We've got fire brigades asking for something that reaches a flat fire high in a tower before a crew can. I want a remotely piloted multirotor drone that breaks the window, aims, and puts dry powder into the room. We're a start-up, so the first job is getting working units to those brigades, then about 50 a year. It's a premium tool: reliability beats price, but don't waste money. Our shop does welded aluminium frames and machining, with two fitters. We can pay for a few small moulds, not a big one.

The rated fire load is 25 kg, 15 kg of that powder, driven by nitrogen at up to 25 bar. Take-off mass should be 60 kg with powder, and I want ten minutes in the air like that. Ready to fly, the rotor tips must stay inside a 2.6 m circle. For transport it has to go through a 900 mm door with the propellers on, and under an 850 mm shelf in the van. The nozzle needs to sit at least 0.4 m ahead of the rotors' front edge, and a 50 N sideways bump there shouldn't move it more than 20 mm. One dead motor should mean a landing, not a fall.

We're buying two certified window-breaker tubes, 30 mm across where they're held and fired by 12 V. No single switch or software fault may set off the breakers, the powder or an aiming laser. There must be a stop on the aircraft that works without the autopilot. The pilot needs to see 45 degrees to each side and 25 up and down. Batteries must swap without tools. It works in rain, soot and hose spray, so IP43.

---

**What sizes the aircraft**

The budget is 45 kg empty with the fire kit and 60 kg with powder. I size the drives for 75 kg, because mass grows and the 25 kg load may one day ride on top of a 50 kg aircraft. The structural case is full thrust. The propellers should lift about 116 kg at 4,150 rpm, an estimate to be tested, which is 29 kg or 284 N on each arm.

**Lift inside a 2.6 m circle**

1. *Eight rotors in four coaxial pairs.* Eight 800 mm rotors in a flat ring need a radius of 1,045 mm even with their discs touching, so the tips span 2.89 m. Four larger single rotors would fit, but a dead motor then leaves a corner with no lift. With the pairs 750 mm from the centre, the tips span 2.30 m. The price is that each lower rotor works in the wash of the upper one.

2. *Direct-drive motors of 100 rpm/V.* That gives 0.095 N m per ampere, so 45 A makes 4.3 N m. Hover needs an estimated 3.2 N m at 60 kg and 4.0 N m at 75 kg. Peak is 6.2 N m at 65 A, inside the 80 A controllers. The rotor cap carries torque straight to the propeller screws, so the shaft only locates and takes thrust.

3. *Four 12-cell packs, 44.4 V and 12 Ah each.* They hold 4 × 44.4 × 12 = 2,131 Wh. All motors at peak draw 8 × 65 = 520 A, against 4 × 150 A through the packs' plugs. The packs stand between the arms, so each lifts straight out of its rail past a hand latch.

**Powder in the middle, arms kept low**

4. *The vessel hangs through the deck.* It sits on the centre line, so emptying it doesn't shift the balance sideways. Standing it on a deck at this height would raise the arms by 145 mm and the aircraft from 730 to 875 mm, too tall for the van. The 357 mm vessel passes a 361 mm hole and hangs in four straps. At 25 bar its 4.5 mm wall bears 2.5 × 176 / 4.5 = 98 MPa. A vessel maker builds and certifies it.

5. *Arms of 40 × 2 mm 6061 tube.* Each is held by three clamps, the outer one on a post from the landing gear. At that clamp full thrust gives 284 N × 442 mm = 125 N m, or 58 MPa. Two pins in each plate carry the root moment if the post gives way to it: 284 × 585 / 40 / 2 = 2.1 kN a pin, against 8.8 kN in single shear.

**Through a 900 mm door**

6. *The arms fold level, toward nose and tail.* A downward fold is simpler to picture, but an unlocked arm would drop. Here an 8 mm upright pin is the pivot, and a captive M8 screw locks the arm open or folded. Its cone draws the arm onto its stop and removes play. Backed off, it stands 4.5 mm out below the fork, where it can be seen.

7. *7075 for fork, spine and motor mount.* At the fold, 284 N × 238 mm is 68 N m. The two cheeks lie 22 mm apart, so each sees about 3 kN. On an 8 × 5.5 mm bush that is 70 MPa.

**A nozzle clear of the wash**

8. *A 20 × 1.5 mm lance with two stays.* The nozzle ends 1,437 mm ahead of the centre, 507 mm beyond the rotors' front edge. Without stays, 50 N sideways would move it about 79 mm. Stays from the front legs to a collar 985 mm ahead cut that to about 12 mm, with 60 MPa in the tube. The collar is clamped only after the lance is screwed home, so the eyes can be aimed.

9. *A pan-and-tilt camera above the lance.* It pans 60° each way and tilts 30° up. It can be used to 30° down, and below that the laser is held off. Straight ahead, though, the lance lies in the line of sight from about 3° down, and panning hardly moves the lens. A second, fixed camera in a sleeve under the lance block fills that gap: its 90° lens sees 45° to each side and 29° down, and from about 1 m beyond the nozzle the two pictures meet. The stays cross its picture as thin lines. Aiming the laser past the lance still takes a turn of the whole aircraft, some 5° aside. The milled head is also the heat sink.

**Nothing fires by one mistake**

10. *Three switches in series.* Valve, laser and breakers each need the key, their own arming line from the autopilot and their own switch on the payload board. The pilot's firing command reaches that board straight from the radio; through the autopilot, one fault there could arm and fire. Arm and fire are coded apart at two sprung switches in the pilot's hands, and autopilot and board each check their own code, or one radio fault could make up both. Both switches are held to fire, so no line stays armed. All are off without power, and the valve springs shut. A latching stop button opens all four packs without the autopilot. A broken stop lead stops nothing, because I don't want a loose wire to end a flight. So the button must be tested before each flight. The packs also monitor that lead through a resistor in the button, and a break bars motor start. A crushed lead could short, though, which the packs can't yet tell from a press, and all four would open in flight. A second resistor, in series with the button's contacts, must still set the two apart. In a side rail the button would lie inboard of the rotors, out of safe reach while they turn. So it sits on a tail boom, 0.45 m from the nearest blade tip, and the aircraft is 2.66 m long. The rim of its guard stands 8 mm beyond it, so that a bump against a wall can't press it in flight. The boom is 25 × 1.5 mm tube: 50 N sideways at its end makes 50 N × 928 mm = 46 N m at the deck's edge, or 76 MPa, against some 105 MPa at a weld.

11. *Dry electronics.* The boards are varnished and sit high under the shell. A raised hatch lip, a foam gasket and a roof inside the canopy keep spray from above off them.

**Making 50 a year**

- Landing gear and tail boom: sawn and bent 6061 tube with laser-cut sheet, welded in a jig. The post heads are tapped after welding, so distortion doesn't move their threads. Closed tubes have vents.
- Clamps, housings, mounts, forks and spines: milled. Motor parts, pivot pins, lock screws, nozzle, lance ends and camera sleeve: turned.
- Shell: vacuum-formed in flame-retardant PC-ABS. An injection mould about a metre across is out of reach, and hand lay-up would tie up the fitters. Forming asks for 3° of draft and one open side.
- Canopy, docks, gimbal yoke and small guards: powder-printed PA12, as they are intricate and need no tools.
- Pack cases and lids: moulded in PC-ABS V0. At 200 sets a year, they are where small moulds earn their cost.
- Skid ends: investment cast, also 200 a year.
- Bought: windings, magnets, propellers, controllers, cells, vessel, valve, breakers, camera and avionics.

**Leads through the fold**

Power and CAN leads run inside the spars. Two loose turns in each spar pay out what folding draws. Slim single-pole plugs let the leads be drawn through from the centre. Nylon liners cover the edges where they slide.

**Assembly and service**

1. Weld and coat the gear, then fit the breaker clamps.
2. Build the motors, mounts and forks.
3. Join the lower plate, spars and upper plate, and pin the spars.
4. Hang the folding arms, draw the leads through and close the controller housings.
5. Fit the boards, shell and canopy.
6. Hang the vessel, then fit valve, hose, lance and stays, and leak-test.
7. Fit the breakers, radar, fixed camera and antennas, then build the gimbal with its camera last: the empty lens hole admits the anvil that supports the tilt bearing while the axle is pressed in.
8. Check motor directions on a bench supply, then fit propellers and packs.

The receiver, radio and converters unscrew through the hatch; the autopilot sits on an adhesive pad. The vessel refills in place through its shoulder.

**Check against the brief**

| Target | Verdict |
|---|---|
| 25 kg load, 15 kg powder | Drives: 4.0 of 4.3 N m at 75 kg by estimate; to be tested |
| 60 kg take-off | Missed by estimate: about 49.5 kg empty, 64.5 kg with powder. Some 4.5 kg must come off vessel, frame, housings and mounts, but not by thinning the vessel's wall; how is still to be worked out |
| 10 min with powder | Missed with a reserve, by estimate. About 10.5 kW at 64.5 kg gives 12 min to empty; a 20% reserve leaves just under 10. At 60 kg, 10.5 × (60/64.5)^1.5 = 9.4 kW leaves nearly 11; to be tested |
| Tips in 2.6 m | Met, 2.30 m |
| 900 mm door | Met, about 780 mm, blades parked 20° off the arms |
| 850 mm shelf | Met, 730 mm |
| Nozzle 0.4 m clear | Met, 0.51 m |
| 50 N bump, 20 mm | About 12 mm by calculation; to be tested with the nylon collar |
| Dead motor | To be tested. One rotor peaks near 14.5 kg where a corner carries 15 to 16 kg, so with powder aboard the other diagonal must take up the rest, and that corner has no control margin. The autopilot is set to unload the dead motor's diagonal: 2 × 11 + 2 × 21.25 = 64.5 kg leaves the lone rotor 3.5 kg in hand. But its motor then makes 6.2 × 11 / 14.5 = 4.7 N m, and the four on the other diagonal 4.5 N m each, all above the rated 4.3, so how long they can bear that must be worked out first; yaw and motor heat need a tethered test |
| 25 bar | Wall stress 98 MPa, about a third of the strength of 6061-T6 but close to the yield of an untreated weld, so the maker must heat-treat the vessel after welding; certificate and leak test to come |
| Payload interlocks, separate stop | Both met in the circuit: one fault in key, autopilot, radio or payload board leaves another switch open, and the stop needs no autopilot; fault tests to come. The stop button is reached from behind, clear of the rotors, but a short in its lead would still cut all power in flight |
| View 45° to each side, 25° up and down | Met: 60° to each side, 30° up and down in travel, and the fixed camera shows what the lance hides straight ahead and down. Blades cross the view up and to the side, and the stays cross it below |
| Tool-free packs | Met; folding the arms does need a 4 mm key |
| Breaker tubes, 30 mm and 12 V | Met for fit: clamps bored 30.05 mm and fused 12 V outputs; recoil to be tested |
| IP43 | Missed as drawn: a 1 mm wire mustn't enter, yet the shell is open under each antenna mast (about 14 × 8 mm), over each pack dock (about 28 × 10 mm) and round each spar at the fold, and the floor's grommets are open round their leads. All need closing pieces or sealing, then the test |
| Price, 50 a year | Not costed, and the two fitters' hours aren't added up; both are due before release |

Mass comes first: every kilogram saved helps endurance and the dead-motor case. The powder should last 21 to 27 s with the valve held open, an estimate to be tested, and its flow falls as the pressure drops.

The model that follows isn't lightened yet, and its stop button lacks the second resistor. Mass, that resistor, the openings in shell and floor, the dead-motor case, and the costing with the fitters' hours hold up its release.

design.py (build123d, millimetres) builds the pieces and their assembly, and ends with product, the parts list, where each made piece names the folder of its shop programs. Its other words: bodies: what moves as one, the first standing still; joins: how the copies of a body hold; joints: a tree, each at 0 in the pose drawn; after: joints that move first; holds_by: the pair that keeps a setting, or hand, or load; stops: copies that meet at the end of a range; cables: drawn only; order: each copy with the way it comes from, and how far; show: about six seconds of the product at work; comes_out: pulls right out; in_place: wound, tied or threaded where it sits; limbs: a latch, tab or flap that bends as part of its piece; carries: the load of its use; yearly: how many are made in a year; spec: the ratings, loads, sizes and flows of such a product; drives: what moves each axis; tools: tool points with their payload; balances: it walks, flies, swims or balances. Part 1 of 5:

FILE: design.py
"""Coaxial eight-rotor dry-powder fire-fighting drone. The nose points to -x, its left side to -y."""

import math

from build123d import *


# ---- Holes for screws
CLEAR = {2.5: 2.9, 3: 3.4, 4: 4.5, 5: 5.5}
PITCH = {2.5: 0.45, 3: 0.5, 4: 0.7, 5: 0.8}
CAP_BORE = 7.6  # counterbore for an M4 cap screw
PILOT = 2.3  # for a 2.9 thread-forming screw
LEAD = 0.5  # lead-in on seats, bores and spigots

# ---- Layout. Along an arm, x runs outward from the centre and z = 0 is the spar's axis
MOTOR_R = 750
ARM_Z = 460
ARM_ANGLES = (45, 135, 225, 315)  # rear right, front right, front left, rear left
BLADE_ANGLES = ((-25, -63), (-34, -80), (-57, -7), (-50, -37))
UPPER_TURNS = (-1, 1, -1, 1)  # 1 is anticlockwise from above; the lower rotor turns the other way

# ---- Landing gear, welded from aluminium tube
SKID_D, SKID_WALL, SKID_HALF, SKID_Y = 20, 2, 462, 348
SLEEVE_D, SLEEVE_L, SLEEVE_GRIP = 24, 88, 0.6
SKID_Z = SLEEVE_D / 2
TIP_PLUG, TIP_BEND, TIP_RISE, TIP_EYE, TIP_TAPER, TIP_T, TIP_ROUND = 25, 45, 35, (38, 16, 8.5), 17, 14, 2.5  # eye: distance, outer and inner radius
TIP_KNEE = Pos(0, 0, TIP_BEND) * Rot(0, -TIP_RISE, 0) * Pos(0, 0, -TIP_BEND)
HOOP_D, HOOP_WALL, HOOP_BEND, HOOP_Z, HOOP_SHOULDER, FOOT_X = 18, 3, 72, 288, 251, 360
POST_XY, POST_D, POST_WALL = 218, 18, 2
POST_R = POST_XY * math.sqrt(2)
CROSS_D, CROSS_WALL, CROSS_Z = 14, 1.5, 86
STRUT_D, STRUT_WALL, STRUT_TOP_X = 10, 1.5, -306
BRACE_D, BRACE_WALL, BRACE_FOOT_R, BRACE_HEAD_R = 12, 1.5, 272, 242
HEAD_T, HEAD_W = 6, 22
GUSSET_T, GUSSET_END, GUSSET_WEB, GUSSET_ARCH, GUSSET_HEEL, GUSSET_FOOT, GUSSET_TOP = 2, 60, 21, 66, 24, 150, 9
DECK_T, DECK_HALF, DECK_HOLE = 3, 229, 361
DECK_Z = HOOP_Z + HOOP_D / 2
DECK_TOP = DECK_Z + DECK_T
SHELF_HALF, SHELF_END, NOSE_END = 58, 296, 400
RAIL_D, RAIL_WALL, RAIL_BEND = 10, 2, 40
SIDE_T, SIDE_ENDS, SIDE_DEEP, SIDE_BELLY, SIDE_HOLES, SIDE_HOLE_D, SIDE_HOLE_DOWN = 3, (-190, 162), 22, (-40, 110, 48), (-20, 8, 36, 64, 92), 19.2, 30
HANDLE_OFF, HANDLE_DOWN, HANDLE_BLOCK = 46, 112, (20, 15, 56)  # block: across, along the leg, reach
WEB_HOLES = ((172, 140, 34), (140, 172, 34))  # lightening holes in each corner of the deck
LOOM_AT, LOOM_HOLE, DRIVER_HOLE = (185, 52), 16, 12  # where the payload leads rise behind each pack
VENT_D, TUBE_VENT, STRUT_VENT = 5, 3, 15  # vent the closed tubes during welding: in the deck, in a tube, and how far up the strut
LEG_SLEEVE = (10, 20)  # welded through each front leg, so that the stay's bolt doesn't crush it
WHIP_AT, WHIP_EAR, WHIP_STUD, WHIP_THREAD, WHIP = (185, 260), 32, 8, 10, (24, 16, 11, 48)  # antenna: foot, its height, tip, length
RADAR, RADAR_TILT, RADAR_PLATE, RADAR_SCREWS = (116, 62, 20), 15, (92, 44, 2), (76, 30)
BOOM_D, BOOM_WALL, BOOM_FROM, BOOM_Y, BOOM_TIES = 25, 1.5, 222, 25, (330, 590, 850, 1110)  # the tail boom passes beside the rear pack's drain hole
BOOM_Z = DECK_Z - BOOM_D / 2
STOP_X, STOP_DROP, STOP_PLATE, STOP_GUARD = 1200, 32, (54, 20), (50, 2, 24)  # the stop button, under the boom's end; guard: diameter, wall, length

HOOP_SLANT = math.hypot(FOOT_X - POST_XY, HOOP_Z - SKID_Z)
HOOP_LEAN = math.atan2(FOOT_X - POST_XY, HOOP_Z - SKID_Z)
HOOP_PLANE = Plane((POST_XY, 0, HOOP_Z), x_dir=(0, 1, 0), z_dir=(math.cos(HOOP_LEAN), 0, math.sin(HOOP_LEAN)))  # the rear hoop's
HOOP_PATH = [(-SKID_Y, -HOOP_SLANT, 0), (-HOOP_SHOULDER, 0, 0), (HOOP_SHOULDER, 0, 0), (SKID_Y, -HOOP_SLANT, 0)]
SKID_WAY = Vector(0, -math.sin(HOOP_LEAN), math.cos(HOOP_LEAN))  # the skid's axis, seen from the hoop
LEG_WAY = (Vector(HOOP_PATH[3]) - Vector(HOOP_PATH[2])).normalized()
LEG_OUT = Vector(-LEG_WAY.Y, LEG_WAY.X, 0)


def on_leg(z, side=1):
    """The point of a leg's axis at that height, seen from the hoop."""
    share = (HOOP_Z - z) / (HOOP_Z - SKID_Z)
    return Vector(side * (HOOP_SHOULDER + share * (SKID_Y - HOOP_SHOULDER)), -share * HOOP_SLANT, 0)


SKID_VENT = FOOT_X - SKID_D / 2 * math.tan(HOOP_LEAN)
CROSS_HALF = on_leg(CROSS_Z).X
CROSS_X = POST_XY + (HOOP_Z - CROSS_Z) * math.tan(HOOP_LEAN)
HANDLE_SEAT = Vector(HOOP_PATH[2]) + LEG_WAY * HANDLE_DOWN
HANDLE_END = HANDLE_SEAT + LEG_OUT * HANDLE_OFF - LEG_WAY * (HANDLE_BLOCK[1] / 2)
HANDLE_TOP = (DECK_Z + DECK_T / 2 - HOOP_Z) / math.cos(HOOP_LEAN)
HANDLE_PATH = [(DECK_HALF, HANDLE_TOP, 0), tuple(HANDLE_END + LEG_WAY * ((HANDLE_TOP - HANDLE_END.Y) / LEG_WAY.Y)), tuple(HANDLE_END)]
RAIL_PATH = [(-x, y * (SHELF_HALF + RAIL_D / 2), 0) for x, y in ((DECK_HALF, 1), (NOSE_END + RAIL_D / 2, 1), (NOSE_END + RAIL_D / 2, -1), (DECK_HALF, -1))]

# ---- Centre frame: two plates with the spars clamped between them
PLATE_T = 2
SPAR_D, SPAR_WALL, SPAR_FROM, SPAR_TO = 40, 2, 72, 482
CLAMP_GAP, CLAMP_PLAY = 2, 0.05  # the slit of every clamp, and the play that it takes up
SPAR_CLAMP = dict(bore=SPAR_D, high=23, wide=12, span=51)
CLAMP_RS, CLAMP_EDGE = (95, 165), 5.5
SPAR_PIN, SPAR_PIN_L = 5, 8  # four pins an arm lead its root moment through the clamps into the plates
SERVICE_LOOP = (240, 12, 70, 2)  # the leads' coil in each spar: start, radius, pitch, turns
FLOOR_W = -SPAR_CLAMP["high"]
FLOOR_Z = ARM_Z + FLOOR_W
POST_L = FLOOR_Z - PLATE_T - HEAD_T - DECK_TOP
UPPER_Z = ARM_Z + SPAR_CLAMP["high"]
UPPER_ARM, UPPER_WAIST, UPPER_HOLE = (176, 35), 112, 84

# ---- Skin. Rows: place along it, half width, height of the crease, half width of the back, height of the back
WALL, SHELL_SHEET, SHELL_DRAWN = 2, 2.5, 0.9  # drawn: the share of the wall that the flanks keep
SHELL_DRAFT = 3  # the flanks lean in to leave the forming tool
CROWN_W, HATCH_R, HATCH_RAMP, HATCH_LIP = 174, 76, (96, 87), 5  # the canopy hides the hatch and its rain lip
SHELL_ROWS = [(50, 200, 140, 120, 186), (100, 176, 136, 98, 183), (141, 138, 120, 70, 176), (160, 119, 96, 57, 170), (180, 102, 68, 44, 160), (200, 94, 48, 34, 144), (228, 82, 36, 25, 117),
              (255, 70, 28, 19, 91), (290, 57, 21, 14, 65), (328, 46, 17, 11, 48), (385, 34, 13, 10, 35), (440, 28, 11, 10, 29), (474, 28, 14, 13, 28), (497, 29, 26, 19, 34), (520, 29, 33, 22, 40), (532, 29, 34, 22, 41)]
SKIRT = [(485, FLOOR_W), (495, -33), (514, -33), (520.5, -26.5)]  # the shell's lower edge beside the fold
SHELL_BLOCK, SHELL_BLOCK_XS, SHELL_SCREW_IN = 12, (205, 360), 6.5  # bonded inside the shell for the screws from below
INSERT = (4, 4)  # heat-set, M3: hole and length
CANOPY_BOSS, CANOPY_GAP, MAST_NOTCH, GLUE = (20, 6), 0.8, 14, 0.1  # the canopy stands on its four wells, and rain drains through the gap
RAIN_ROOF = (92, 10)  # inside the canopy, over the hatch: its radius, and the width of its arms
GASKET, GASKET_GAP = (154, 172, 3), 2.1  # foam between the hatch's lip and that roof: inside, outside, thickness; and what it is squeezed to
CANOPY_SCREW_R, CANOPY_WELL, CANOPY_WELL_H = 114, (8, 13, 3), 18  # well: bore, outside, floor
HOOD_ROWS = [(-148, 40, 2, 32, 7), (-118, 60, 3, 48, 12), (-82, 64, 9, 45, 38), (-46, 66, 18, 42, 62), (0, 68, 24, 40, 72), (45, 68, 24, 38, 74), (90, 64, 18, 34, 58), (128, 56, 8, 30, 30), (148, 46, 3, 28, 9)]
CHEEK_ROWS = [(-104, 70, 2, 56, 9), (-75, 92, 4, 60, 30), (-40, 106, 8, 62, 50), (-12, 109, 8, 62, 58), (14, 100, 6, 60, 44), (60, 92, 4, 58, 32), (112, 78, 3, 52, 11)]
POD_ROWS = [(-6, 112, 3, 92, 27), (8, 120, 4, 98, 38), (48, 124, 4, 100, 41), (66, 118, 3, 94, 29)]
FIN_ROOT, FIN_LEAN, FIN_T = (50, 30), 26, 5
FIN = [(-76, -10), (-42, 27), (60, 46), (166, 72), (160, 60), (116, 30), (88, -14)]
POD_VENTS, POD_VENT = (15, 26), (32, 38, 5)  # heights; middle, length and width
SCOOP = (-14, 88, 36, 22, 9)  # intake in each cheek: place, length and height
HOOD_PANEL = (-16, 56, 44, 0.8)  # sunk into the crest: place, length, width, depth

# ---- Fold: an upright pivot to one side and a lock screw from below, both under the shell's flare. The arms swing level toward nose and tail
FOLD_R, PIVOT_Y, FOLD_ANGLE, FOLD_SIDES = 512, 14, 90, (-1, 1, -1, 1)  # side 1 swings anticlockwise from above
FOLD_NOTCH, FOLD_BEVEL, BLADE_PARK = (18, 22, 8), 6, 20  # the shell makes way: back from the pivot, half width left, corner; the blades' angle to a folding arm
FORK_HEEL, FORK_LUG, FORK_FLOOR, FORK_GAP, FORK_TOP, FORK_LOW, FORK_STEP = 9.5, 9, -22, 15.1, 21, -30, -24
FORK_SPIGOT, FORK_BORE, FORK_SCREW = 36, 22, 18
FORK_HALF = PIVOT_Y + FORK_HEEL
BOND_GAP = 0.3  # on the diameter, for epoxy against the raw face of a tube
SPIGOT_D = SPAR_D - 2 * SPAR_WALL - BOND_GAP
PIVOT_D, PIVOT_PLAY, PIVOT_HEAD, PIVOT_THREAD = 8, 0.04, (12, 2.5), 12
BUSH = (8, 10, 5.5, 15, 1)  # bore, outside, length, flange and its thickness
NOSE_BACK, NOSE_GAP, NOSE_TAIL, NOSE_WAY = 9, 8, (-14, 20), (27, 15)  # gap: half the room between the cheeks; tail: their two corners; way: for the leads
LOCK_THREAD, LOCK_PITCH, LOCK_TIP, LOCK_PLAY, LOCK_BITE, LOCK_TURNS, LOCK_KEY = 8, 1, 7, 0.6, 3.5, 4.5, 4
LOCK_SEAT, LOCK_DRAW = 9, 0.2  # each hole is countersunk, and lies so far off that the cone draws the arm against its stop
LOCK_GLAND, LOCK_COLLAR_W, LOCK_RELIEF = 10, -19, (6.6, 1.5)  # the collar runs in this bore and can't pass its floor
LOCK_RING, LOCK_GROOVE = (8, 1.2), (-17.5, 1.5)  # an O-ring drags over the whole travel, so that the screw can't shake out
LOCK_WAY, LOCK_MOUTH = 12.5, (10.8, 60)  # the screw's way in through the upper lug; the gland's lead-in for the O-ring: diameter and angle
LOCK_FLOOR = LOCK_COLLAR_W - LOCK_TURNS * LOCK_PITCH
LOCK_HOLES = [(LOCK_DRAW, 0), (-PIVOT_Y, PIVOT_Y + LOCK_DRAW)]  # open and folded

# ---- Sleeve: a spine between two ribbed controller housings. From here x = 0 is the pivot
SLEEVE_END, SLEEVE_HALF, SPINE_W = 118, 28, 14
SPINE_WINDOW = (21, 106, 24, 6)  # from, to, half width, corner
TONGUE_L, TONGUE_HALF, TONGUE_BORE, TONGUE_ROOT = 44, 19, 18, 5.5
HOUSING_TOP, HOUSING_STEP, HOUSING_BEVEL, HOUSING_ROOF = 50, (98, 44), 8, 39
RIB_FIRST, RIB_PITCH, RIB_GAP, RIB_COUNT, RIB_FLOOR = 53, 8, 4, 5, 42
HOUSING_SCREWS, HOUSING_SCREW_Y, HOUSING_SEAT, HOUSING_THREAD = (15.5, 112), 22, 30, 13
HOUSING_WALL, HOUSING_BAY, HOUSING_CORNER = 3, 15, 5.5
ESC, ESC_X, ESC_SCREWS, ESC_BORE = (76, 44, 18), 65, (33, 99), 6.2
ESC_RIDGE, ESC_PLUG_W = (16, 26, 17), 8  # it carries the sockets: power toward the fold, phases toward the motor
POWER_BULLET, PHASE_BULLET = dict(d=8, long=14, pin=6, at=(-5, 5)), dict(d=6, long=12, pin=4, at=(-7, 0, 7))  # single-pole plugs
HOUSING_GIVES = [(HOUSING_SCREWS[0], HOUSING_SCREW_Y), (HOUSING_SCREWS[1], -HOUSING_SCREW_Y)]

# ---- Motor mount, in two like halves
MOTOR_X = MOTOR_R - FOLD_R
PAD_W, PARTING = 18, 0.1
MOUNT_PLAN = [(122, 25), (168, 25), (216, 39), (260, 39), (300, 14)]
MOUNT_ROOM = [(110, TONGUE_HALF + 6), (125, TONGUE_HALF + 0.05), (164, TONGUE_HALF + 0.05), (217, 36), (259, 36), (285, 19)]
MOUNT_NECK, MOUNT_NOSE = (29, 184), (287, 12)  # the neck's height and where it ends; where the nose starts to fall, and its height
MOUNT_SCREWS, MOUNT_SCREW_Y, MOUNT_SEAT = (130, 154), 14, 19
NOSE_SCREW, NOSE_SEAT = (294.5, 7.5), 9
MOUNT_GIVES = [(MOUNT_SCREWS[0], MOUNT_SCREW_Y, MOUNT_SEAT), (MOUNT_SCREWS[1], -MOUNT_SCREW_Y, MOUNT_SEAT), (*NOSE_SCREW, NOSE_SEAT)]
SPINE_HOLES = [(x, side * y) for x, y, *_ in HOUSING_GIVES + MOUNT_GIVES[:2] for side in (1, -1)]
LAMP_L, LAMP_NECK = 13, 6
LAMP_SLOT = LAMP_NECK + 0.3  # the neck stays free when the nose's screws close the parting
LEAD_SLOT, GUARD_WALL = (31, 9, 20), 1  # way for the phase leads: from the rotor axis, width, length; and its liner

# ---- Motor. z = 0 is the mount's pad
BELL_D, BELL_BORE, BELL_FROM, BELL_TO = 101, 97, 4, 42
CAP_FROM, CAP_RIM, CAP_TOP, HUB_D = 39, 45, 47, 46
CAP_WINDOWS = (6, 25, 44, 8, 4)  # count, inner and outer radius, spoke, corner
BASE_D, BASE_T, BASE_PILOT, BASE_BOSS, BASE_SHOULDER, BASE_HUB = 94, 3, (32, 3), (62, 7), (40, 11), (34, 38)
MOTOR_PCD = 50  # four M4
BEARING, BEARING_INNER, BEARING_RELIEF, BEARING_PRESS = (12, 24, 6), 15.8, 21, 0.01  # 6901
BEARING_ZS = (-2, BASE_HUB[1] - BEARING[2])
STATOR_D, STATOR_L, STATOR_SLOTS, COIL_OVER, MAGNETS, AIR_GAP = 90, 24, 24, 3, 28, 0.4
SHAFT_SEAT, SHAFT_PRESS, SHAFT_HEAD, SHAFT_END = 15, 0.04, (18, 2), -4.5
CLIP_GROOVE, CLIP_T = (11.5, 1.1), 1  # DIN 471 12 x 1
PROP_D, PROP_HUB_T, PROP_PILOT, PROP_PCD, PROP_WASHER = 800, 8, 10, 31, (42, 2)
BLADE_ROWS = [(14, 30, 7, 0, 0), (48, 36, 7, 3, 0.5), (75, 56, 7, 12, 0.5), (110, 70, 7, 15, 0), (170, 66, 6, 13, 0), (240, 55, 4.6, 11, 0), (310, 42, 3.4, 9, 0.5), (365, 29, 2.5, 8, 3), (PROP_D / 2 - 1, 10, 1.4, 7, 8)]  # radius, chord, thickness, pitch angle, rise

# ---- Packs. x runs outward from the centre, z = 0 is the deck
PACK_IN, PACK_OUT, PACK_HALF, PACK_H, PACK_CORNER = 200, 297, 53, 232, 6
LID_EAVE, LID_RIDGE, LID_BACK, LID_BEVEL = 251, (222, 289), 270, 14
PACK_WALL, PACK_DRAFT, PACK_RELIEF, LID_LAP = 2.2, 0.6, 0.5, 3  # relief: the depth of panels and grooves
PACK_SEAM = PACK_H - LID_LAP
PACK_GROOVES, PACK_PANEL, PACK_DIMPLE = (200, 212, 222), (232, 284, 30, 190), (164, 26)  # dimple: height, diameter
LID_RIBS, LID_RIB = (246, 278), (0.9, 11)  # they hold the cells down: thickness and width
PACK_VENT = (250, 8, 16, 0.3)  # in the lid's back: height, hole, membrane and its thickness
PACK_SPRUE, PACK_DRAIN = 244, 8  # the mark on its sole lies over a drain hole in the deck
SLOT_MOUTH, SLOT_HALF, SLOT_LIP, SLOT_END, SLOT_TOP, SLOT_PLAY = 14, 26, 4.5, 222, 196, 0.4  # T-slot that runs on the dock
SLOT_RAMP = (75, 95)  # between these heights its lips grow from nothing
CELLS, BMS = (60, 94, 220), (48, 80, 10)
CELL_PAD, EDGE_PAD, END_PAD, PAD_IN, PAD_GRIP = 5, 3, 6, 4, 0.3  # foam round the cells; the two broad pads give way to 10% of swelling
CELLS_X, CELLS_Z = (SLOT_END + PACK_OUT) / 2, PACK_WALL + END_PAD - PAD_GRIP
BMS_Z = CELLS_Z + CELLS[2] + END_PAD - PAD_GRIP
PLUG, PLUG_X, PLUG_PINS = (13, 30, 18), 213, (7, 16, 10)  # AS150U; pins: diameter, spacing, length
PLUG_FLANGE, PLUG_SCREWS, PLUG_BOSS, SOCKET_SUNK = (50, 2), 20, (5.5, 10), 5
PLUG_GAP = 1.5  # over the socket, so that the pack stands on the deck however the welded posts fall
BUTTON_D, BUTTON_L, BUTTON_ALONG, GAUGE = 12, 14, 30, (56, 12, 46)  # the charge gauge's recess: place, height, width
DOCK_FROM, DOCK_FOOT, DOCK_SCREWS, DOCK_SCREW_Y, DOCK_TUNNEL = 164, (25, 4), (170, 186), 19.5, (10, 6, 32)  # tunnel: half width, floor, roof
LATCH_Z, LATCH_T, LATCH_H, LATCH_GAP, LATCH_ROOT, LATCH_END = 106, 2.8, 40, 1.5, 8, -68  # a tongue behind the pack, pushed at its end to let go
LATCH_BARB, LATCH_LUG, LATCH_PLAY, LATCH_SWING = (-39, 10, 1, 7), (1, 8), 1, 3.5  # barb: place, width, reach, height; the pack's lug: reach, height; play over it

# ---- Powder vessel, valve, hose and lance
VESSEL_Z, VESSEL_H, VESSEL_WALL, VESSEL_FLAT = 155, 270, 4.5, 38
VESSEL_HEAD = [(200, 31), 4, (70, 59)]  # crown, a short straight, knuckle: radius and angle
VESSEL_NECK, VESSEL_PAD, VALVE_STEM, BARB_BORE = 30, 14, 8, 7.5  # M30 x 1.5
VESSEL_FITTINGS = {25: (16, 16), 45: (36, 22)}  # by angle: diameter, length
RELIEF_AT, RELIEF_RISE, RELIEF = (138, 65, 391), 60, (14, 22)  # on the far shoulder, in the gas over the powder: radius, angle, height; diameter, length
FILLER_AT, FILLER_RISE, FILLER_BOSS, FILLER_CAP = (171, 30, 392), 20, (42, 45), (40, 4, 30, 10)  # on the far shoulder: radius, angle, height; cap: flange and hexagon
NECK_RING, NECK_GLAND, VALVE_NUT = (30, 2), (35, 1.6), (36, 5, 40, 11)  # nut: hexagon and its height, collar, height in all
OUTLET_BOSS, OUTLET_THREAD, OUTLET_BORE, OUTLET_MOUTH = (40, 23), 13, 26, (27.4, 2)  # the valve seals in a plain bore beyond its thread; boss and lead-in: diameter, length
VALVE_THREAD, VALVE_SPIGOT, VALVE_RING, VALVE_GROOVE = 11, (OUTLET_BORE - 0.06, 22), (22, 2), (22.9, 17.3, 2.7)  # from the vessel's bottom; groove: diameter, start, width
BAND_W, BAND_T, BAND_FROM, BAND_BEND, BAND_END, BAND_SCREWS = 24, 3, 22, 3, 204, (29, 195)
VALVE_Z, VALVE_D, VALVE_OUT, VALVE_BALL, VALVE_BORE, VALVE_DRIVE = 120, 44, 46, 28, 12, (28, 108, 44, 40)  # drive: from, to, wide, high
PORT_D, PORT_PITCH, PORT_L, PORT_CORE, PORT_DEEP = 13.157, 1.337, 8, 11.8, 20  # G1/4
HOSE_D, HOSE_BORE, HOSE_BEND, BARB_HEX, BARB_L = 16, 10, 110, (17, 6), 24
BARBS, BARB_D = 4, 11.2
BARB_STEP = BARB_L / (BARBS + 1)
LANCE_Z, LANCE_D, LANCE_WALL, LANCE_END, WAY_D = 281, 20, 1.5, -1285, 10
BLOCK_FRONT, BLOCK_W, BLOCK_H, BLOCK_PORT, BLOCK_WAY = -358, 28, 40, (-287, 269), 58
TAIL_THREAD, TAIL_SEAL, TAIL_FLANGE, TAIL_PLUG, TAIL_GROOVE = (20, 1.5, 22), (16, 10), (24, 8), 30, (13.6, 2)
ORING, TAIL_RELIEF, TAIL_FLATS = (13, 1.5), (17.7, 3.15), 22
FERRULE_D, FERRULE_L, FERRULE_SOCKET, FERRULE_STEM, NOZZLE_THREAD = 30, 40, 30, (16, 68), (16, 1.5, 17)
CAGE_D, CAGE_L, CAGE_END = 37, 60, 24
RING_D, RING_L, RING_BORE = 28, 8, 16.5
NOZZLE_D, NOZZLE_WAIST, NOZZLE_L, NOZZLE_THROAT, NOZZLE_MOUTH, NOZZLE_AIR = 33, 27, 74, 9, 22, (52, 8)
COLLAR_X, COLLAR_D, COLLAR_L, COLLAR_DROP, COLLAR_EYES, COLLAR_TONGUE = -985, 25, 26, 21, 17, (18, 7)  # tongue: width, thickness
COLLAR_EARS, COLLAR_SCREW_Z = (12, 13, 21), 16  # its slit is drawn shut once the lance is screwed home: long, wide, top
STAY_D, STAY_WALL, STAY_Z, STAY_THREAD, STAY_BACK = 10, 3, 44, 15, 20  # back: from a ball's centre to the tube's end
ROD_END = (5, 8, 6, 18, 33)  # bore and thread, ball width, eye width, eye, length

# ---- Window breakers
BREAKER_D, BREAKER_FROM, BREAKER_TO, BREAKER_RING, BREAKER_CLAMP_X = 30, -354, -150, -245, -175
BREAKER_CLAMP = dict(bore=BREAKER_D, high=19, wide=20, span=41)
BREAKER_Y, BREAKER_Z = DECK_HALF + SIDE_T + BREAKER_CLAMP["high"], DECK_TOP

# ---- Camera gimbal
PAN_X, PAN_MOTOR, PAN_SCREWS, PAN_LOOM = -348, (46, 8, 6), (19, 12), -36  # motor: diameter, case, output
YOKE_R, YOKE_SKIRT, YOKE_SHOULDER, YOKE_TOP, YOKE_FLOOR, YOKE_WALL = 50, 5, 32, 96, 4, 2.5
TILT_H, HEAD_R, HEAD_HALF, HEAD_FACE, HEAD_PLAY = 55, 36, 28, 29.5, 0.5
TILT_MOTOR, TILT_SCREWS = (28, 6.5, 6), (4, 7)
TILT_BEARING, TILT_INNER, AXLE_BORE, AXLE_FLANGE = (8, 16, 5), 10.6, 5, (12, 2)  # 688
PAN_RANGE, TILT_RANGE = 60, (-90, 30)
LENS, LASER = (22, 38, -5), (9, 28, 14)  # diameter, length, height
FIXED_X, FIXED_SLEEVE = -356, (26, 1.9, 34)  # the fixed camera under the lance block; sleeve: diameter, wall, length
HEAD_ROUND, HEAD_WALL, HEAD_FRONT, HEAD_SCREWS, HEAD_SCREW_DEEP, COVER_SEAT, COVER_SPIGOT = 12, 2.5, 10, (-24.5, 14), 7.5, 4, 3  # front: the wall that holds camera and laser
PRINT_PLAY = 0.2
HEAD_SEAM = HEAD_ROUND - HEAD_HALF

# ---- RTK antennas
MAST_D, MAST_WALL, MAST_AT, MAST_TOP, MAST_IN, MAST_BEND, MAST_CLAMP_Y = 12, 1.5, (114, 287), 611, 178, 48, 192
MAST_CLAMP = dict(bore=MAST_D, high=14, wide=16, span=23)
MAST_Z = FLOOR_Z + MAST_CLAMP["high"]
MAST_PATH = [(0, MAST_IN - MAST_AT[1], 0), (0, 0, 0), (0, 0, MAST_TOP - MAST_Z)]
GUARD_D, GUARD_H, GUARD_BAR, PUCK_D, PUCK_H, PUCK_SCREWS = 86, 27, 3.5, 66, 27, 18

# ---- Boards and avionics
BOARD_T, PDB_T, BOARD_HOLE, POST_M3, STANDOFF_D = 1.6, 2, 3.2, 10, 4.2
PDB_HALF, PDB_HOLE, PDB_SCREW_R, PDB_SOCKET_R, PDB_RISE_R = 86, 66, 75, 62, 25
PDB_Z = UPPER_Z + POST_M3
PDB_SCREW_ANGLES, PDB_SOCKET_ANGLES = range(45, 360, 90), range(0, 360, 30)  # every third socket is a pack's
SOCKET_H, SOCKET_NOSE = 15, 9
MOTOR_SOCKET, FEED_SOCKET = dict(body=(10.5, 21.5), pin=4.5, pitch=11), dict(body=(13, 30), pin=7, pitch=16)  # XT90 to a controller, 150 A from a pack
PDB_SOCKETS = [MOTOR_SOCKET if k % 3 else FEED_SOCKET for k in range(len(PDB_SOCKET_ANGLES))]
PDB_FUSE_R, PDB_TAP_PITCH = 77, 5
PDB_TAPS = {"Converter": (0, -22), "Payload converter": (90, 68)}  # angles of each one's fuse and of its socket
PILLAR_R, PILLAR_L, TRAY_HALF, TRAY_WAYS = 100, 100, 108, (56, 25)
TRAY_Z = UPPER_Z + PLATE_T + PILLAR_L
TRAY_TOP = TRAY_Z + PLATE_T
AUTOPILOT, DAMPER_T = (84, 50, 24), 4
MODULE, CONVERTER = dict(body=(70, 36, 18), screws=26), dict(body=(34, 44, 18), screws=12)  # screwed from above, through the hatch
MODULE_AT = {"RTK receiver": (0, 62, 0, MODULE), "Radio": (0, -62, 0, MODULE), "Converter": (67, -18, 90, CONVERTER), "Payload converter": (67, 18, 90, CONVERTER)}
HUB, CLINCH = (24, 24, 10), (6.3, 1.5, 0.9)  # clinch nut: body, its height, shank
PAYLOAD_BOARD, PAYLOAD_X, PAYLOAD_SCREWS = (50, 88), -71, (42, 80)
PAYLOAD_PLUGS = {"supply": (-19, -8), "key": (-19, -26), "signal": (-21, 22), "command": (-20, 7), "breaker left": (18, -29), "breaker right": (18, -16), "valve": (18, -4), "laser": (17, 7), "gimbal": (16, 18), "radar": (16, 29)}
SWITCH_D, SWITCH_L, KEY_X = 19, 24, SIDE_HOLES[2]  # key and stop button; the arming key is in the right side rail
TRAY_WAY_R = TRAY_WAYS[0] * math.sqrt(2)
PACK_D, POWER_D, PHASE_D, SIGNAL_D, THIN_D, TAB_T, CABLE_BEND = 6, 5, 4, 3, 2, 1, 3.05  # cables, the cells' flat tabs, and their bends in diameters

# ---- Standard parts
CAP_HEADS, BUTTON_HEADS = {3: (5.5, 3, 2.5), 4: (7, 4, 3), 5: (8.5, 5, 4)}, {2.5: (4.7, 1.4, 1.5), 3: (5.7, 1.65, 2), 4: (7.6, 2.2, 2.5), 5: (9.5, 2.75, 3)}  # diameter, height, key
SUNK_HEAD, PAN_HEAD, TAPPING = (6.72, 1.86, 2), (5.5, 2.4), (2.9, 9.5)
LOCK_NUTS, THIN_NUTS = {4: (7, 3.2, 5), 5: (8, 4.4, 6.2)}, {5: (8, 2.5), 8: (13, 4), 12: (14, 2), 19: (22, 3)}  # across flats, hexagon's height, height in all
TIE_STRAP, TIE_HEAD, TIE_UP = (2.5, 1), (3.6, 5, 4.7), 115  # on the front strut
CLIP_LUG, CLIP_BACK, PILLAR_D, GROMMET, BALL_D = 3.3, 1.8, 8, (1.5, 1.6, 0.35, 2), 11.1  # grommet: flange, its height, barb, wall

UP, DOWN = (Align.CENTER, Align.CENTER, Align.MIN), (Align.CENTER, Align.CENTER, Align.MAX)
SIDES = (1, -1)


# ---- Features that several pieces share

def polar(r, degrees, z=0):
    return Vector(r * math.cos(math.radians(degrees)), r * math.sin(math.radians(degrees)), z)


def both_sides(points):
    """A closed outline from its half at +y."""
    return [(x, -y) for x, y in points] + points[::-1]


def bore(at, along, d, depth):
    """Cuts a round hole in the piece that is being built."""
    with Locations(Plane(at, z_dir=along)):
        Cylinder(d / 2, depth, align=UP, mode=Mode.SUBTRACT)


def lead_in(at, along, d):
    with Locations(Plane(at, z_dir=along)):
        Cone(d / 2 + LEAD, d / 2 - LEAD, 2 * LEAD, align=UP, mode=Mode.SUBTRACT)


def drilled(at, along, d, depth):
    """A blind hole that ends in the drill's point."""
    bore(at, along, d, depth)
    with Locations(Plane(Vector(at) + Vector(along) * depth, z_dir=along)):
        Cone(d / 2, 0, 0.3 * d, align=UP, mode=Mode.SUBTRACT)


def tapped(at, along, d, depth, pitch=None):
    """A blind thread, drilled three pitches deeper."""
    pitch = pitch or PITCH[d]
    bore(at, along, d, depth)
    bore(at, along, d - pitch, depth + 3 * pitch)


def hex_socket(key, top, depth):
    with BuildSketch(Plane.XY.offset(top)) as socket:
        RegularPolygon(key / 2, 6, major_radius=False)
    extrude(socket.sketch, amount=-depth, mode=Mode.SUBTRACT)


def turned(outline):
    """Revolves a half section of (diameter, z) about Z."""
    with BuildSketch(Plane.XZ) as half:
        Polygon(*[(d / 2, z) for d, z in outline], align=None)
    revolve(half.sketch, axis=Axis.Z)


def bent_tube(points, radius, d, wall):
    with BuildLine() as path:
        FilletPolyline(*points, radius=radius)
    with BuildSketch(Plane(points[0], z_dir=Vector(points[1]) - Vector(points[0]))) as ring:
        Circle(d / 2)
        Circle(d / 2 - wall, mode=Mode.SUBTRACT)
    sweep(ring.sketch, path=path.wire())


def straight_tube(d, wall, start, end, mode=Mode.ADD):
    with BuildSketch(Plane.XY.offset(start)) as ring:
        Circle(d / 2)
        Circle(d / 2 - wall, mode=Mode.SUBTRACT)
    extrude(ring.sketch, amount=end - start, mode=mode)


def cope(at, along, d):
    """Notches a tube's end to sit on another tube."""
    bore(Vector(at) - Vector(along) * 1.5 * d, along, d, 3 * d)


def eased(rows, step):
    """Rows at even steps, on curves that pass through the given ones and never overshoot them."""
    rates = [[(v - u) / (b[0] - a[0]) for u, v in zip(a, b)] for a, b in zip(rows, rows[1:])]
    slopes = [rates[0], *([2 * p * q / (p + q) if p * q > 0 else 0 for p, q in zip(a, b)] for a, b in zip(rates, rates[1:])), rates[-1]]
    count, out = round((rows[-1][0] - rows[0][0]) / step), []
    for i in range(count + 1):
        x = rows[0][0] + (rows[-1][0] - rows[0][0]) * i / count
        k = min(sum(r[0] <= x for r in rows) - 1, len(rows) - 2)
        h = rows[k + 1][0] - rows[k][0]
        t = (x - rows[k][0]) / h
        out.append([(1 + 2 * t) * (1 - t) ** 2 * a + t * (1 - t) ** 2 * h * p + t * t * (3 - 2 * t) * b + t * t * (t - 1) * h * q for a, b, p, q in zip(rows[k], rows[k + 1], slopes[k], slopes[k + 1])])
    return out


def hull_points(row):
    """Half a section: the crease, the middle of the bulged shoulder, the edge of the back, and its crown."""
    x, wide, crease, back, top = row
    a, b = Vector(x, wide, crease), Vector(x, back, top - 0.04 * back)
    return [a, (a + b) / 2 + Vector(0, b.Z - a.Z, a.Y - b.Y) * 0.07, b, Vector(x, 0, top)]


def hull_sections(rows, floor, wall=0, draft=0, step=14):
    """Half sections, from the foot to the crown. The sides lean in by draft from the frame's floor. With wall, those of the room inside."""
    rows = eased(rows, step)
    near = [(max(k - 1, 0), min(k + 1, len(rows) - 1)) for k in range(len(rows))]
    flares = [math.hypot(1, (rows[j][1] - rows[i][1]) / (rows[j][0] - rows[i][0])) for i, j in near]
    leans = [math.tan(math.radians(draft)) * flare for flare in flares]
    grid = [hull_points((x, wide - lean * (crease - FLOOR_W), crease, back, top)) for (x, wide, crease, back, top), lean in zip(rows, leans)]
    sections = []
    for (a, m, b, c), (i, j), flare, lean in zip(grid, near, flares, leans):
        out = Vector(0, b.Z - a.Z, a.Y - b.Y).normalized()
        slant, roof = (wall * math.hypot(1, (grid[j][k] - grid[i][k]).dot(way) / (rows[j][0] - rows[i][0])) for k, way in ((1, out), (3, Vector(0, 0, 1))))
        side = wall * flare
        sink, slide = min(max((slant - side * out.Y) / out.Z, 0), slant), min(max((slant - roof * out.Z) / out.Y, 0), slant)
        a, m, b, c = a - Vector(0, side, sink), m - out * slant, b - Vector(0, slide, roof), c - Vector(0, 0, roof)
        sections.append([Vector(a.X, a.Y + lean * (a.Z - floor), floor), a, m, b, c])
    return sections


def hull(rows, floor, wall=0, draft=0, ends=(0, 0)):
    """A smooth body along X with steep sides, bulged shoulders and a crowned back. With wall, the room inside it, its ends shifted by ends."""
    sections, far, wires = hull_sections(rows, floor, wall, draft), lambda p: Vector(p.X, -p.Y, p.Z), []
    for points, shift in zip(sections, [ends[0], *[0] * (len(sections) - 2), ends[1]]):
        foot, a, m, b, c = (p + Vector(shift, 0, 0) for p in points)
        wires.append(Wire([Edge.make_line(far(foot), foot), Edge.make_line(foot, a), Edge.make_three_point_arc(a, m, b), Edge.make_three_point_arc(b, c, far(b)),
                           Edge.make_three_point_arc(far(b), far(m), far(a)), Edge.make_line(far(a), far(foot))]))
    return Solid.make_loft(wires)


def run_of(start, steps):
    """The corners of a run of straights (a length) and arcs (radius, angle) that sets off along +x: (point, heading) after each."""
    at, heading, out = Vector(*start), 0, []
    for step in steps:
        if isinstance(step, tuple):
            radius, angle = step
            at += polar(2 * radius * abs(math.sin(math.radians(angle / 2))), heading + angle / 2)
            heading += angle
        else:
            at += polar(step, heading)
        out.append((at, heading))
    return out


def draw_run(start, steps, shift=0):
    """That run as edges, shifted to its left."""
    corners = [(Vector(*start), 0), *run_of(start, steps)]
    moved = [p + polar(shift, heading + 90) for p, heading in corners]
    return [Edge.make_tangent_arc(a, polar(1, heading), b) if isinstance(step, tuple) else Edge.make_line(a, b) for a, b, (_, heading), step in zip(moved, moved[1:], corners, steps)]


def strip_face(start, steps, thickness):
    """The section of a wall that lies left of the run, or right of it if the thickness is negative."""
    one, other = draw_run(start, steps), draw_run(start, steps, thickness)
    return Face(Wire([*one, Edge.make_line(one[-1] @ 1, other[-1] @ 1), *other, Edge.make_line(other[0] @ 0, one[0] @ 0)]))


# ---- Places that are worked out from the sizes

VESSEL_R, HEAD_DEPTH, _ = run_of((VESSEL_FLAT, 0), VESSEL_HEAD)[-1][0]
BAND_RUN = [VESSEL_FLAT - BAND_FROM, *VESSEL_HEAD, DECK_Z - VESSEL_Z - HEAD_DEPTH - BAND_BEND - BAND_T, (BAND_BEND + BAND_T, -90), BAND_END - VESSEL_R - BAND_BEND - BAND_T]
PORT_WAY = Vector(1, 0, -1).normalized()
PORT_AT = Vector(BLOCK_PORT[0], 0, BLOCK_PORT[1])
HOSE_PATH = [(-VALVE_OUT - BARB_HEX[1], 0, VALVE_Z), (sum(BLOCK_PORT) - VALVE_Z, 0, VALVE_Z), tuple(PORT_AT + PORT_WAY * BARB_HEX[1])]
STRUT_FOOT, STRUT_HEAD = Vector(-CROSS_X, 0, CROSS_Z), Vector(STRUT_TOP_X, 0, DECK_Z - BLOCK_H)
STRUT_L = (STRUT_HEAD - STRUT_FOOT).length
STRUT_LEAN = math.degrees(math.atan2(STRUT_HEAD.X - STRUT_FOOT.X, STRUT_HEAD.Z - STRUT_FOOT.Z))
BRACE_L, BRACE_LEAN = math.hypot(BRACE_FOOT_R - BRACE_HEAD_R, POST_L), math.degrees(math.atan2(BRACE_FOOT_R - BRACE_HEAD_R, POST_L))
LANCE_FROM = BLOCK_FRONT - TAIL_FLANGE[1]
FRONT_HOOP = Rot(0, 0, 180) * HOOP_PLANE.location


def stay_ends(side):
    """A stay's ball centres at the collar and at the leg, and its bolt's axis through the leg. That bolt stands square to both leg and stay."""
    top, leg = Vector(COLLAR_X, side * COLLAR_EYES, LANCE_Z - COLLAR_DROP), (FRONT_HOOP * Pos(on_leg(STAY_Z, -side))).position
    down, foot = ((FRONT_HOOP * Pos(on_leg(0, -side))).position - leg).normalized(), leg
    for _ in range(8):
        bolt = down.cross(foot - top).normalized()
        bolt *= -side * math.copysign(1, bolt.Y)
        foot = leg + bolt * (LEG_SLEEVE[1] + ROD_END[1]) / 2
    return top, foot, bolt


STAYS = [stay_ends(side) for side in SIDES]
STAY_L = (STAYS[0][1] - STAYS[0][0]).length - 2 * STAY_BACK
STAY_SLOPE = math.degrees(math.atan2(STAYS[0][0].Z - STAYS[0][1].Z, STAYS[0][1].X - STAYS[0][0].X))
STAY_UP = Vector(math.sin(math.radians(STAY_SLOPE)), 0, math.cos(math.radians(STAY_SLOPE)))
STAY_HOLES = [FRONT_HOOP.inverse() * Plane(foot - bolt * ROD_END[1] / 2, z_dir=-bolt).location for _, foot, bolt in STAYS]
LID_SLOPE = math.degrees(math.atan2(LID_RIDGE[1] - LID_EAVE, PACK_OUT - LID_RIDGE[0]))
LID_FACE = Pos(LID_RIDGE[0], 0, LID_RIDGE[1]) * Rot(0, LID_SLOPE, 0)
TILT_SEAT = HEAD_HALF + HEAD_PLAY - sum(TILT_MOTOR[1:])
DOCK_H = DECK_TOP + SLOT_TOP - PLUG_GAP - FLOOR_Z
DOCK_DECK = DECK_TOP - FLOOR_Z  # the deck, seen from a dock
FILLER = Plane(polar(*FILLER_AT), z_dir=polar(math.cos(math.radians(FILLER_RISE)), FILLER_AT[1], math.sin(math.radians(FILLER_RISE)))).location
SHELL_RIM = [foot for foot, *_ in hull_sections(SHELL_ROWS, FLOOR_W, WALL * SHELL_DRAWN, SHELL_DRAFT)]  # the inside of the shell's lower edge


def block_seat(x, side):
    """Where a block lies against the inside of the shell; its x points out through the wall."""
    k = min(range(len(SHELL_RIM)), key=lambda k: abs(SHELL_RIM[k].X - x))
    at, along = SHELL_RIM[k], SHELL_RIM[k + 1] - SHELL_RIM[k - 1]
    return Plane((at.X, side * at.Y, at.Z), x_dir=(-along.Y, side * along.X, 0), z_dir=(0, 0, 1)).location * Pos(-GLUE, 0, 0)


BLOCK_SEATS = [block_seat(x, side) for x in SHELL_BLOCK_XS for side in SIDES]
SHELL_SCREWS = [tuple((seat * Pos(-SHELL_SCREW_IN, 0, 0)).position)[:2] for seat in BLOCK_SEATS]
MODULE_HOLES = [Vector(x, y) + polar(side * sizes["screws"], turn) for x, y, turn, sizes in MODULE_AT.values() for side in SIDES]
MAST_WAYS = [Rot(0, 0, -45) * Pos(MAST_AT[0], side * MAST_CLAMP_Y, MAST_Z - ARM_Z) * Rot(0, 0, side * 90) for side in SIDES]  # seen from the rear right arm


# ---- Landing gear

def make_skid():
    with BuildPart() as skid:
        straight_tube(SKID_D, SKID_WALL, -SKID_HALF, SKID_HALF)
        for side in SIDES:  # under each leg
            bore((-SKID_D / 2, 0, side * SKID_VENT), (1, 0, 0), TUBE_VENT, 2 * SKID_WALL)
    return skid.part


def make_foot_sleeve():
    with BuildPart() as sleeve:
        straight_tube(SLEEVE_D, (SLEEVE_D - SKID_D + SLEEVE_GRIP) / 2, 0, SLEEVE_L)
    return sleeve.part


def make_skid_tip():
    """The upturned end of a skid, with its lashing eye."""
    far, outer, inner = TIP_EYE
    with BuildPart() as tip:
        for share, d in ((0, SKID_D), (0.5, SKID_D - 1), (1, SKID_D - 3), (1.4, TIP_T - 1)):
            with BuildSketch(Plane(Pos(0, 0, TIP_BEND) * Rot(0, -TIP_RISE * share, 0) * Pos(0, 0, -TIP_BEND) * Rot(0, 90, 0))):
                Circle(d / 2)
        loft()
        with BuildPart() as eye:
            with BuildSketch(Plane(TIP_KNEE)):
                with BuildLine():
                    rim = CenterArc((far, 0), outer, -90 - TIP_TAPER, 180 + 2 * TIP_TAPER)
                    Polyline(rim @ 1, rim @ 1 + (rim % 1) * (far - 6), rim @ 0 - (rim % 0) * (far - 6), rim @ 0)
                make_face()
                with Locations((far - 4, 0)):
                    Ellipse(inner + 4, inner, mode=Mode.SUBTRACT)
            extrude(amount=TIP_T / 2, both=True)
            fillet([e for f in eye.faces().filter_by(Plane(TIP_KNEE)) for e in f.edges()], TIP_ROUND)
        with Locations(Rot(0, -90, 0)):  # the plug that is bonded into the skid
            Cylinder(SKID_D / 2 - SKID_WALL - 0.2, TIP_PLUG, align=UP)
        chamfer(tip.edges().sort_by(Axis.X)[0], 2 * LEAD)
    return tip.part


def make_rear_hoop():
    """Two legs and the bar between them, from one tube."""
    with BuildPart() as hoop:
        bent_tube(HOOP_PATH, HOOP_BEND, HOOP_D, HOOP_WALL)
        for foot in (HOOP_PATH[0], HOOP_PATH[-1]):
            cope(foot, SKID_WAY, SKID_D)
        for side in SIDES:  # under the crossbar's ends
            bore(on_leg(CROSS_Z, side), (-side, 0, 0), TUBE_VENT, HOOP_D)
    return hoop.part


def make_front_hoop():
    """The same, drilled for the sleeves of the stays' bolts."""
    with BuildPart() as hoop:
        add(make_rear_hoop())
        with Locations(*STAY_HOLES):
            Cylinder(LEG_SLEEVE[0] / 2 + 0.1, LEG_SLEEVE[1], align=UP, mode=Mode.SUBTRACT)
    return hoop.part


def make_leg_sleeve():
    with BuildPart() as sleeve:
        Cylinder(LEG_SLEEVE[0] / 2, LEG_SLEEVE[1], align=UP)
        Hole(CLEAR[5] / 2)
    return sleeve.part


def make_crossbar():
    with BuildPart() as bar:
        straight_tube(CROSS_D, CROSS_WALL, -CROSS_HALF, CROSS_HALF)
        for side in SIDES:
            cope((0, 0, side * CROSS_HALF), (0, LEG_WAY.Y, side * LEG_WAY.X), HOOP_D)
    return bar.part


def make_front_strut():
    with BuildPart() as strut:
        straight_tube(STRUT_D, STRUT_WALL, 0, STRUT_L + STRUT_D)
        split(bisect_by=Plane(Pos(0, 0, STRUT_L) * Rot(0, -STRUT_LEAN, 0)), keep=Keep.BOTTOM)
        cope((0, 0, 0), (0, 1, 0), CROSS_D)
        bore((0, 0, STRUT_VENT), (1, 0, 0), TUBE_VENT, STRUT_D)
    return strut.part


def make_post():
    with BuildPart() as post:
        straight_tube(POST_D, POST_WALL, 0, POST_L)
    return post.part


def make_corner_brace():
    with BuildPart() as brace:
        straight_tube(BRACE_D, BRACE_WALL, -BRACE_D, BRACE_L + BRACE_D)
        split(bisect_by=Plane(Rot(0, BRACE_LEAN, 0)))
        split(bisect_by=Plane(Pos(0, 0, BRACE_L) * Rot(0, BRACE_LEAN, 0)), keep=Keep.BOTTOM)
    return brace.part


def make_post_head():
    """Joins post, brace and gussets, and takes the screws of the spar's outer clamp"""
    span = SPAR_CLAMP["span"]
    with BuildPart() as head:
        with BuildSketch() as plan:
            Rectangle(HEAD_W + 2, span + 14)
            Rectangle(POST_R - BRACE_HEAD_R + BRACE_D, HEAD_W, align=(Align.MAX, Align.CENTER))
            fillet(plan.vertices(), 5)
        extrude(amount=HEAD_T)
        with Locations((0, span / 2), (0, -span / 2)):
            Hole(4 / 2)
    return head.part


def make_gusset():
    """x runs from the post toward the pack."""
    reach, foot = POST_XY - POST_D / 2 - GUSSET_END, POST_XY - POST_D / 2 - GUSSET_FOOT
    with BuildPart() as gusset:
        with BuildSketch() as flat:
            Polygon((0, 0), (foot, 0), (foot, 4), (GUSSET_WEB, 4), (GUSSET_WEB, POST_L - GUSSET_TOP), (reach, POST_L - GUSSET_TOP), (reach, POST_L), (0, POST_L), align=None)
            heel, arch = flat.vertices().filter_by_position(Axis.X, GUSSET_WEB - 1, GUSSET_WEB + 1).sort_by(Axis.Y)
            fillet(arch, GUSSET_ARCH)
            fillet(flat.vertices().sort_by_distance(heel)[0], GUSSET_HEEL)
            fillet(flat.vertices().group_by(Axis.X)[-1], 3)
        extrude(amount=GUSSET_T)
    return gusset.part


def make_deck():
    """Carries the vessel, the four packs and, on its nose, the camera."""
    with BuildPart() as deck:
        with BuildSketch():
            RectangleRounded(2 * DECK_HALF, 2 * DECK_HALF, 6)
            RectangleRounded(2 * SHELF_END, 2 * SHELF_HALF, 8)
            RectangleRounded(2 * SHELF_HALF, 2 * SHELF_END, 8)
            RectangleRounded(NOSE_END, 2 * SHELF_HALF, RAIL_BEND - RAIL_D / 2, align=(Align.MAX, Align.CENTER))
            with Locations((WHIP_AT[0], 0)):
                SlotCenterToCenter(2 * WHIP_AT[1], WHIP_EAR, rotation=90)
            Circle(DECK_HOLE / 2, mode=Mode.SUBTRACT)
            with PolarLocations(0, 4):
                for at, d in (((BAND_SCREWS[1], 0), CLEAR[4]), ((PACK_SPRUE, 0), PACK_DRAIN), ((POST_XY, POST_XY), VENT_D), (polar(BRACE_FOOT_R, 45), VENT_D), *(((x, y), d) for x, y, d in WEB_HOLES)):
                    with Locations(at):
                        Circle(d / 2, mode=Mode.SUBTRACT)
            with PolarLocations(0, 4, 45), Locations(*SHELL_SCREWS[:2]):  # a driver's way to the shell's screws
                Circle(DRIVER_HOLE / 2, mode=Mode.SUBTRACT)
            for side in SIDES:
                with Locations((WHIP_AT[0], side * WHIP_AT[1])):
                    Circle(WHIP_STUD / 2 + 0.2, mode=Mode.SUBTRACT)
                with Locations((PAN_X, side * PAN_SCREWS[0])):
                    Circle(CLEAR[3] / 2, mode=Mode.SUBTRACT)
            with Locations((PAN_X, PAN_LOOM), *[Vector(LOOM_AT).rotate(Axis.Z, turn) for turn in (0, 90, 180)]):
                Circle(LOOM_HOLE / 2, mode=Mode.SUBTRACT)
        extrude(amount=DECK_T)
    return deck.part

def make_side_rail():
    """Stiffens the deck's edge; its front ear carries a window breaker and its belly takes slung loads. y = 0 is the deck's top."""
    (front, rear), (start, end, deep), ear = SIDE_ENDS, SIDE_BELLY, BREAKER_CLAMP["span"] / 2 + 7
    neck = 2 * BREAKER_CLAMP_X - front
    with BuildPart() as rail:
        with BuildSketch() as flat:
            Polygon((front, -ear), (neck, -ear), (neck + 15, -SIDE_DEEP), (start - 12, -SIDE_DEEP), (start, -deep), (end, -deep), (end + 32, -SIDE_DEEP), (rear, -SIDE_DEEP), (rear, 0),
                    (neck + 10, 0), (neck, ear), (front, ear), align=None)
            fillet(flat.vertices(), 4)
            Rectangle(2 * SHELF_HALF + 1, 2 * DECK_T, mode=Mode.SUBTRACT)
            with Locations(*[(x, -SIDE_HOLE_DOWN) for x in SIDE_HOLES]):
                Circle(SIDE_HOLE_D / 2, mode=Mode.SUBTRACT)
            with Locations(*[(BREAKER_CLAMP_X, side * BREAKER_CLAMP["span"] / 2) for side in SIDES]):
                Circle(CLEAR[4] / 2, mode=Mode.SUBTRACT)
        extrude(amount=SIDE_T)
    return rail.part


def make_shelf_rail():
    with BuildPart() as rail:
        bent_tube(RAIL_PATH, RAIL_BEND, RAIL_D, RAIL_WALL)
    return rail.part


def make_handle():
    with BuildPart() as handle:
        bent_tube(HANDLE_PATH, RAIL_BEND, RAIL_D, RAIL_WALL)
    return handle.part


def make_handle_block():
    """y runs out from the leg's axis, z along the leg."""
    across, along, reach = HANDLE_BLOCK
    with BuildPart() as block:
        with BuildSketch() as flat:
            with Locations((0, HOOP_D / 4)):
                Rectangle(across, reach - HOOP_D / 4, align=(Align.CENTER, Align.MIN))
            fillet(flat.vertices().group_by(Axis.Y)[-1], 3)
            Circle(HOOP_D / 2, mode=Mode.SUBTRACT)
        extrude(amount=along)
    return block.part


def make_radar_plate():
    with BuildPart() as plate:
        with BuildSketch():
            RectangleRounded(*RADAR_PLATE[:2], 5)
            with GridLocations(*RADAR_SCREWS, 2, 2):
                Circle(CLEAR[4] / 2, mode=Mode.SUBTRACT)
        extrude(amount=RADAR_PLATE[2])
    return plate.part


def make_tail_boom():
    """Welded to the rear hoop and under the deck. z runs aft, x points down."""
    with BuildPart() as boom:
        straight_tube(BOOM_D, BOOM_WALL, BOOM_FROM, STOP_X - SIDE_T)
        cope((BOOM_Z - HOOP_Z, 0, POST_XY), (0, 1, 0), HOOP_D)
    return boom.part


def make_stop_plate():
    """Closes the tail boom and holds the stop button below it. x points up."""
    wide, rise = STOP_PLATE
    with BuildPart() as plate:
        with BuildSketch():
            with Locations((rise / 2, 0)):
                SlotCenterToCenter(rise, wide)
            Circle(SIDE_HOLE_D / 2, mode=Mode.SUBTRACT)
        extrude(amount=-SIDE_T)
    return plate.part


def make_stop_guard():
    """Stands out beyond the stop button, so that a wall can't press it"""
    with BuildPart() as guard:
        straight_tube(*STOP_GUARD[:2], 0, STOP_GUARD[2])
    return guard.part


def make_camera_sleeve():
    """Holds the fixed camera. z = 0 is its front."""
    with BuildPart() as sleeve:
        straight_tube(*FIXED_SLEEVE[:2], -FIXED_SLEEVE[2], 0)
    return sleeve.part


# ---- Centre frame

def clamp_outline(sizes):
    """A clamp seen along its tube."""
    with BuildSketch() as outline:
        RectangleRounded(sizes["span"] + 2 * CLAMP_EDGE, 2 * sizes["high"], 3)
    return outline.sketch


def slit_clamp(sizes, pin=0):
    """One of its two screws crosses the slit and draws it shut."""
    high, wide, span = sizes["high"], sizes["wide"], sizes["span"]
    with BuildPart() as clamp:
        extrude(Plane.YZ * clamp_outline(sizes), amount=wide / 2, both=True)
        bore((-wide / 2, 0, 0), (1, 0, 0), sizes["bore"] + CLAMP_PLAY, wide)
        for side in SIDES:
            lead_in((side * wide / 2, 0, 0), (-side, 0, 0), sizes["bore"] + CLAMP_PLAY)
            bore((0, side * span / 2, high), (0, 0, -1), CLEAR[4], 2 * high)
        Box(wide, span, CLAMP_GAP, align=(Align.CENTER, Align.MIN, Align.CENTER), mode=Mode.SUBTRACT)
        if pin:
            bore((0, 0, high), (0, 0, -1), pin, 2 * high)
    return clamp.part


def make_spar_clamp():
    return slit_clamp(SPAR_CLAMP, SPAR_PIN)


def make_breaker_clamp():
    return slit_clamp(BREAKER_CLAMP)


def make_mast_clamp():
    return slit_clamp(MAST_CLAMP)


def clamp_holes(radii):
    with PolarLocations(0, 4, 45):
        with Locations(*[(r, side * SPAR_CLAMP["span"] / 2) for r in radii for side in SIDES]):
            Circle(CLEAR[4] / 2, mode=Mode.SUBTRACT)
        with Locations(*[(r, 0) for r in CLAMP_RS]):
            Circle(SPAR_PIN / 2, mode=Mode.SUBTRACT)


def make_lower_plate():
    """The frame's floor, which also closes the shell from below."""
    rim = [row[:2] for row in SHELL_ROWS[3:12]]
    end = (SKIRT[0][0] - 1, SHELL_ROWS[12][1])
    with BuildPart() as plate:
        with BuildSketch():
            with BuildLine():
                for angle in ARM_ANGLES:
                    at = lambda p, side: Vector(p[0], side * p[1]).rotate(Axis.Z, angle)
                    for side in SIDES:
                        for k in range(0, len(rim) - 1, 2):
                            ThreePointArc(*[at(p, side) for p in rim[k:k + 3]])
                    Polyline(at(rim[-1], 1), at(end, 1), at(end, -1), at(rim[-1], -1))
                    Line(at(rim[0], 1), at(rim[0], -1).rotate(Axis.Z, 90))
            make_face()
            clamp_holes((*CLAMP_RS, POST_R))
            with PolarLocations(0, 4, 45), Locations(*SHELL_SCREWS):
                Circle(CLEAR[3] / 2, mode=Mode.SUBTRACT)
            with PolarLocations(0, 4):
                with Locations(*[(x, side * DOCK_SCREW_Y) for x in DOCK_SCREWS for side in SIDES]):
                    Circle(CLEAR[4] / 2, mode=Mode.SUBTRACT)
                with Locations(LOOM_AT):
                    Circle(LOOM_HOLE / 2, mode=Mode.SUBTRACT)
            with Locations((MAST_AT[0], 0)), GridLocations(MAST_CLAMP["span"], 2 * MAST_CLAMP_Y, 2, 2):
                Circle(CLEAR[4] / 2, mode=Mode.SUBTRACT)
        extrude(amount=PLATE_T)
    return plate.part


def make_upper_plate():
    with BuildPart() as plate:
        with BuildSketch() as flat:
            Rectangle(2 * UPPER_WAIST, 2 * UPPER_WAIST)
            with PolarLocations(0, 2, 45, 180):
                Rectangle(2 * UPPER_ARM[0], 2 * UPPER_ARM[1])
            fillet(flat.vertices(), 6)
            Circle(UPPER_HOLE / 2, mode=Mode.SUBTRACT)
            clamp_holes(CLAMP_RS)
            with PolarLocations(PILLAR_R, 4):
                Circle(CLEAR[4] / 2, mode=Mode.SUBTRACT)
            with PolarLocations(PDB_SCREW_R, 4, 45):
                Circle(STANDOFF_D / 2, mode=Mode.SUBTRACT)
        extrude(amount=PLATE_T)
    return plate.part


def make_spar():
    """z runs outward along the arm, x points down."""
    with BuildPart() as spar:
        straight_tube(SPAR_D, SPAR_WALL, SPAR_FROM, SPAR_TO)
        for r in CLAMP_RS:
            bore((-SPAR_D / 2, 0, r), (1, 0, 0), SPAR_PIN, SPAR_D)
        bore((0, -SPAR_D / 2, SPAR_TO - FORK_SCREW), (0, 1, 0), CLEAR[4], SPAR_D)
    return spar.part
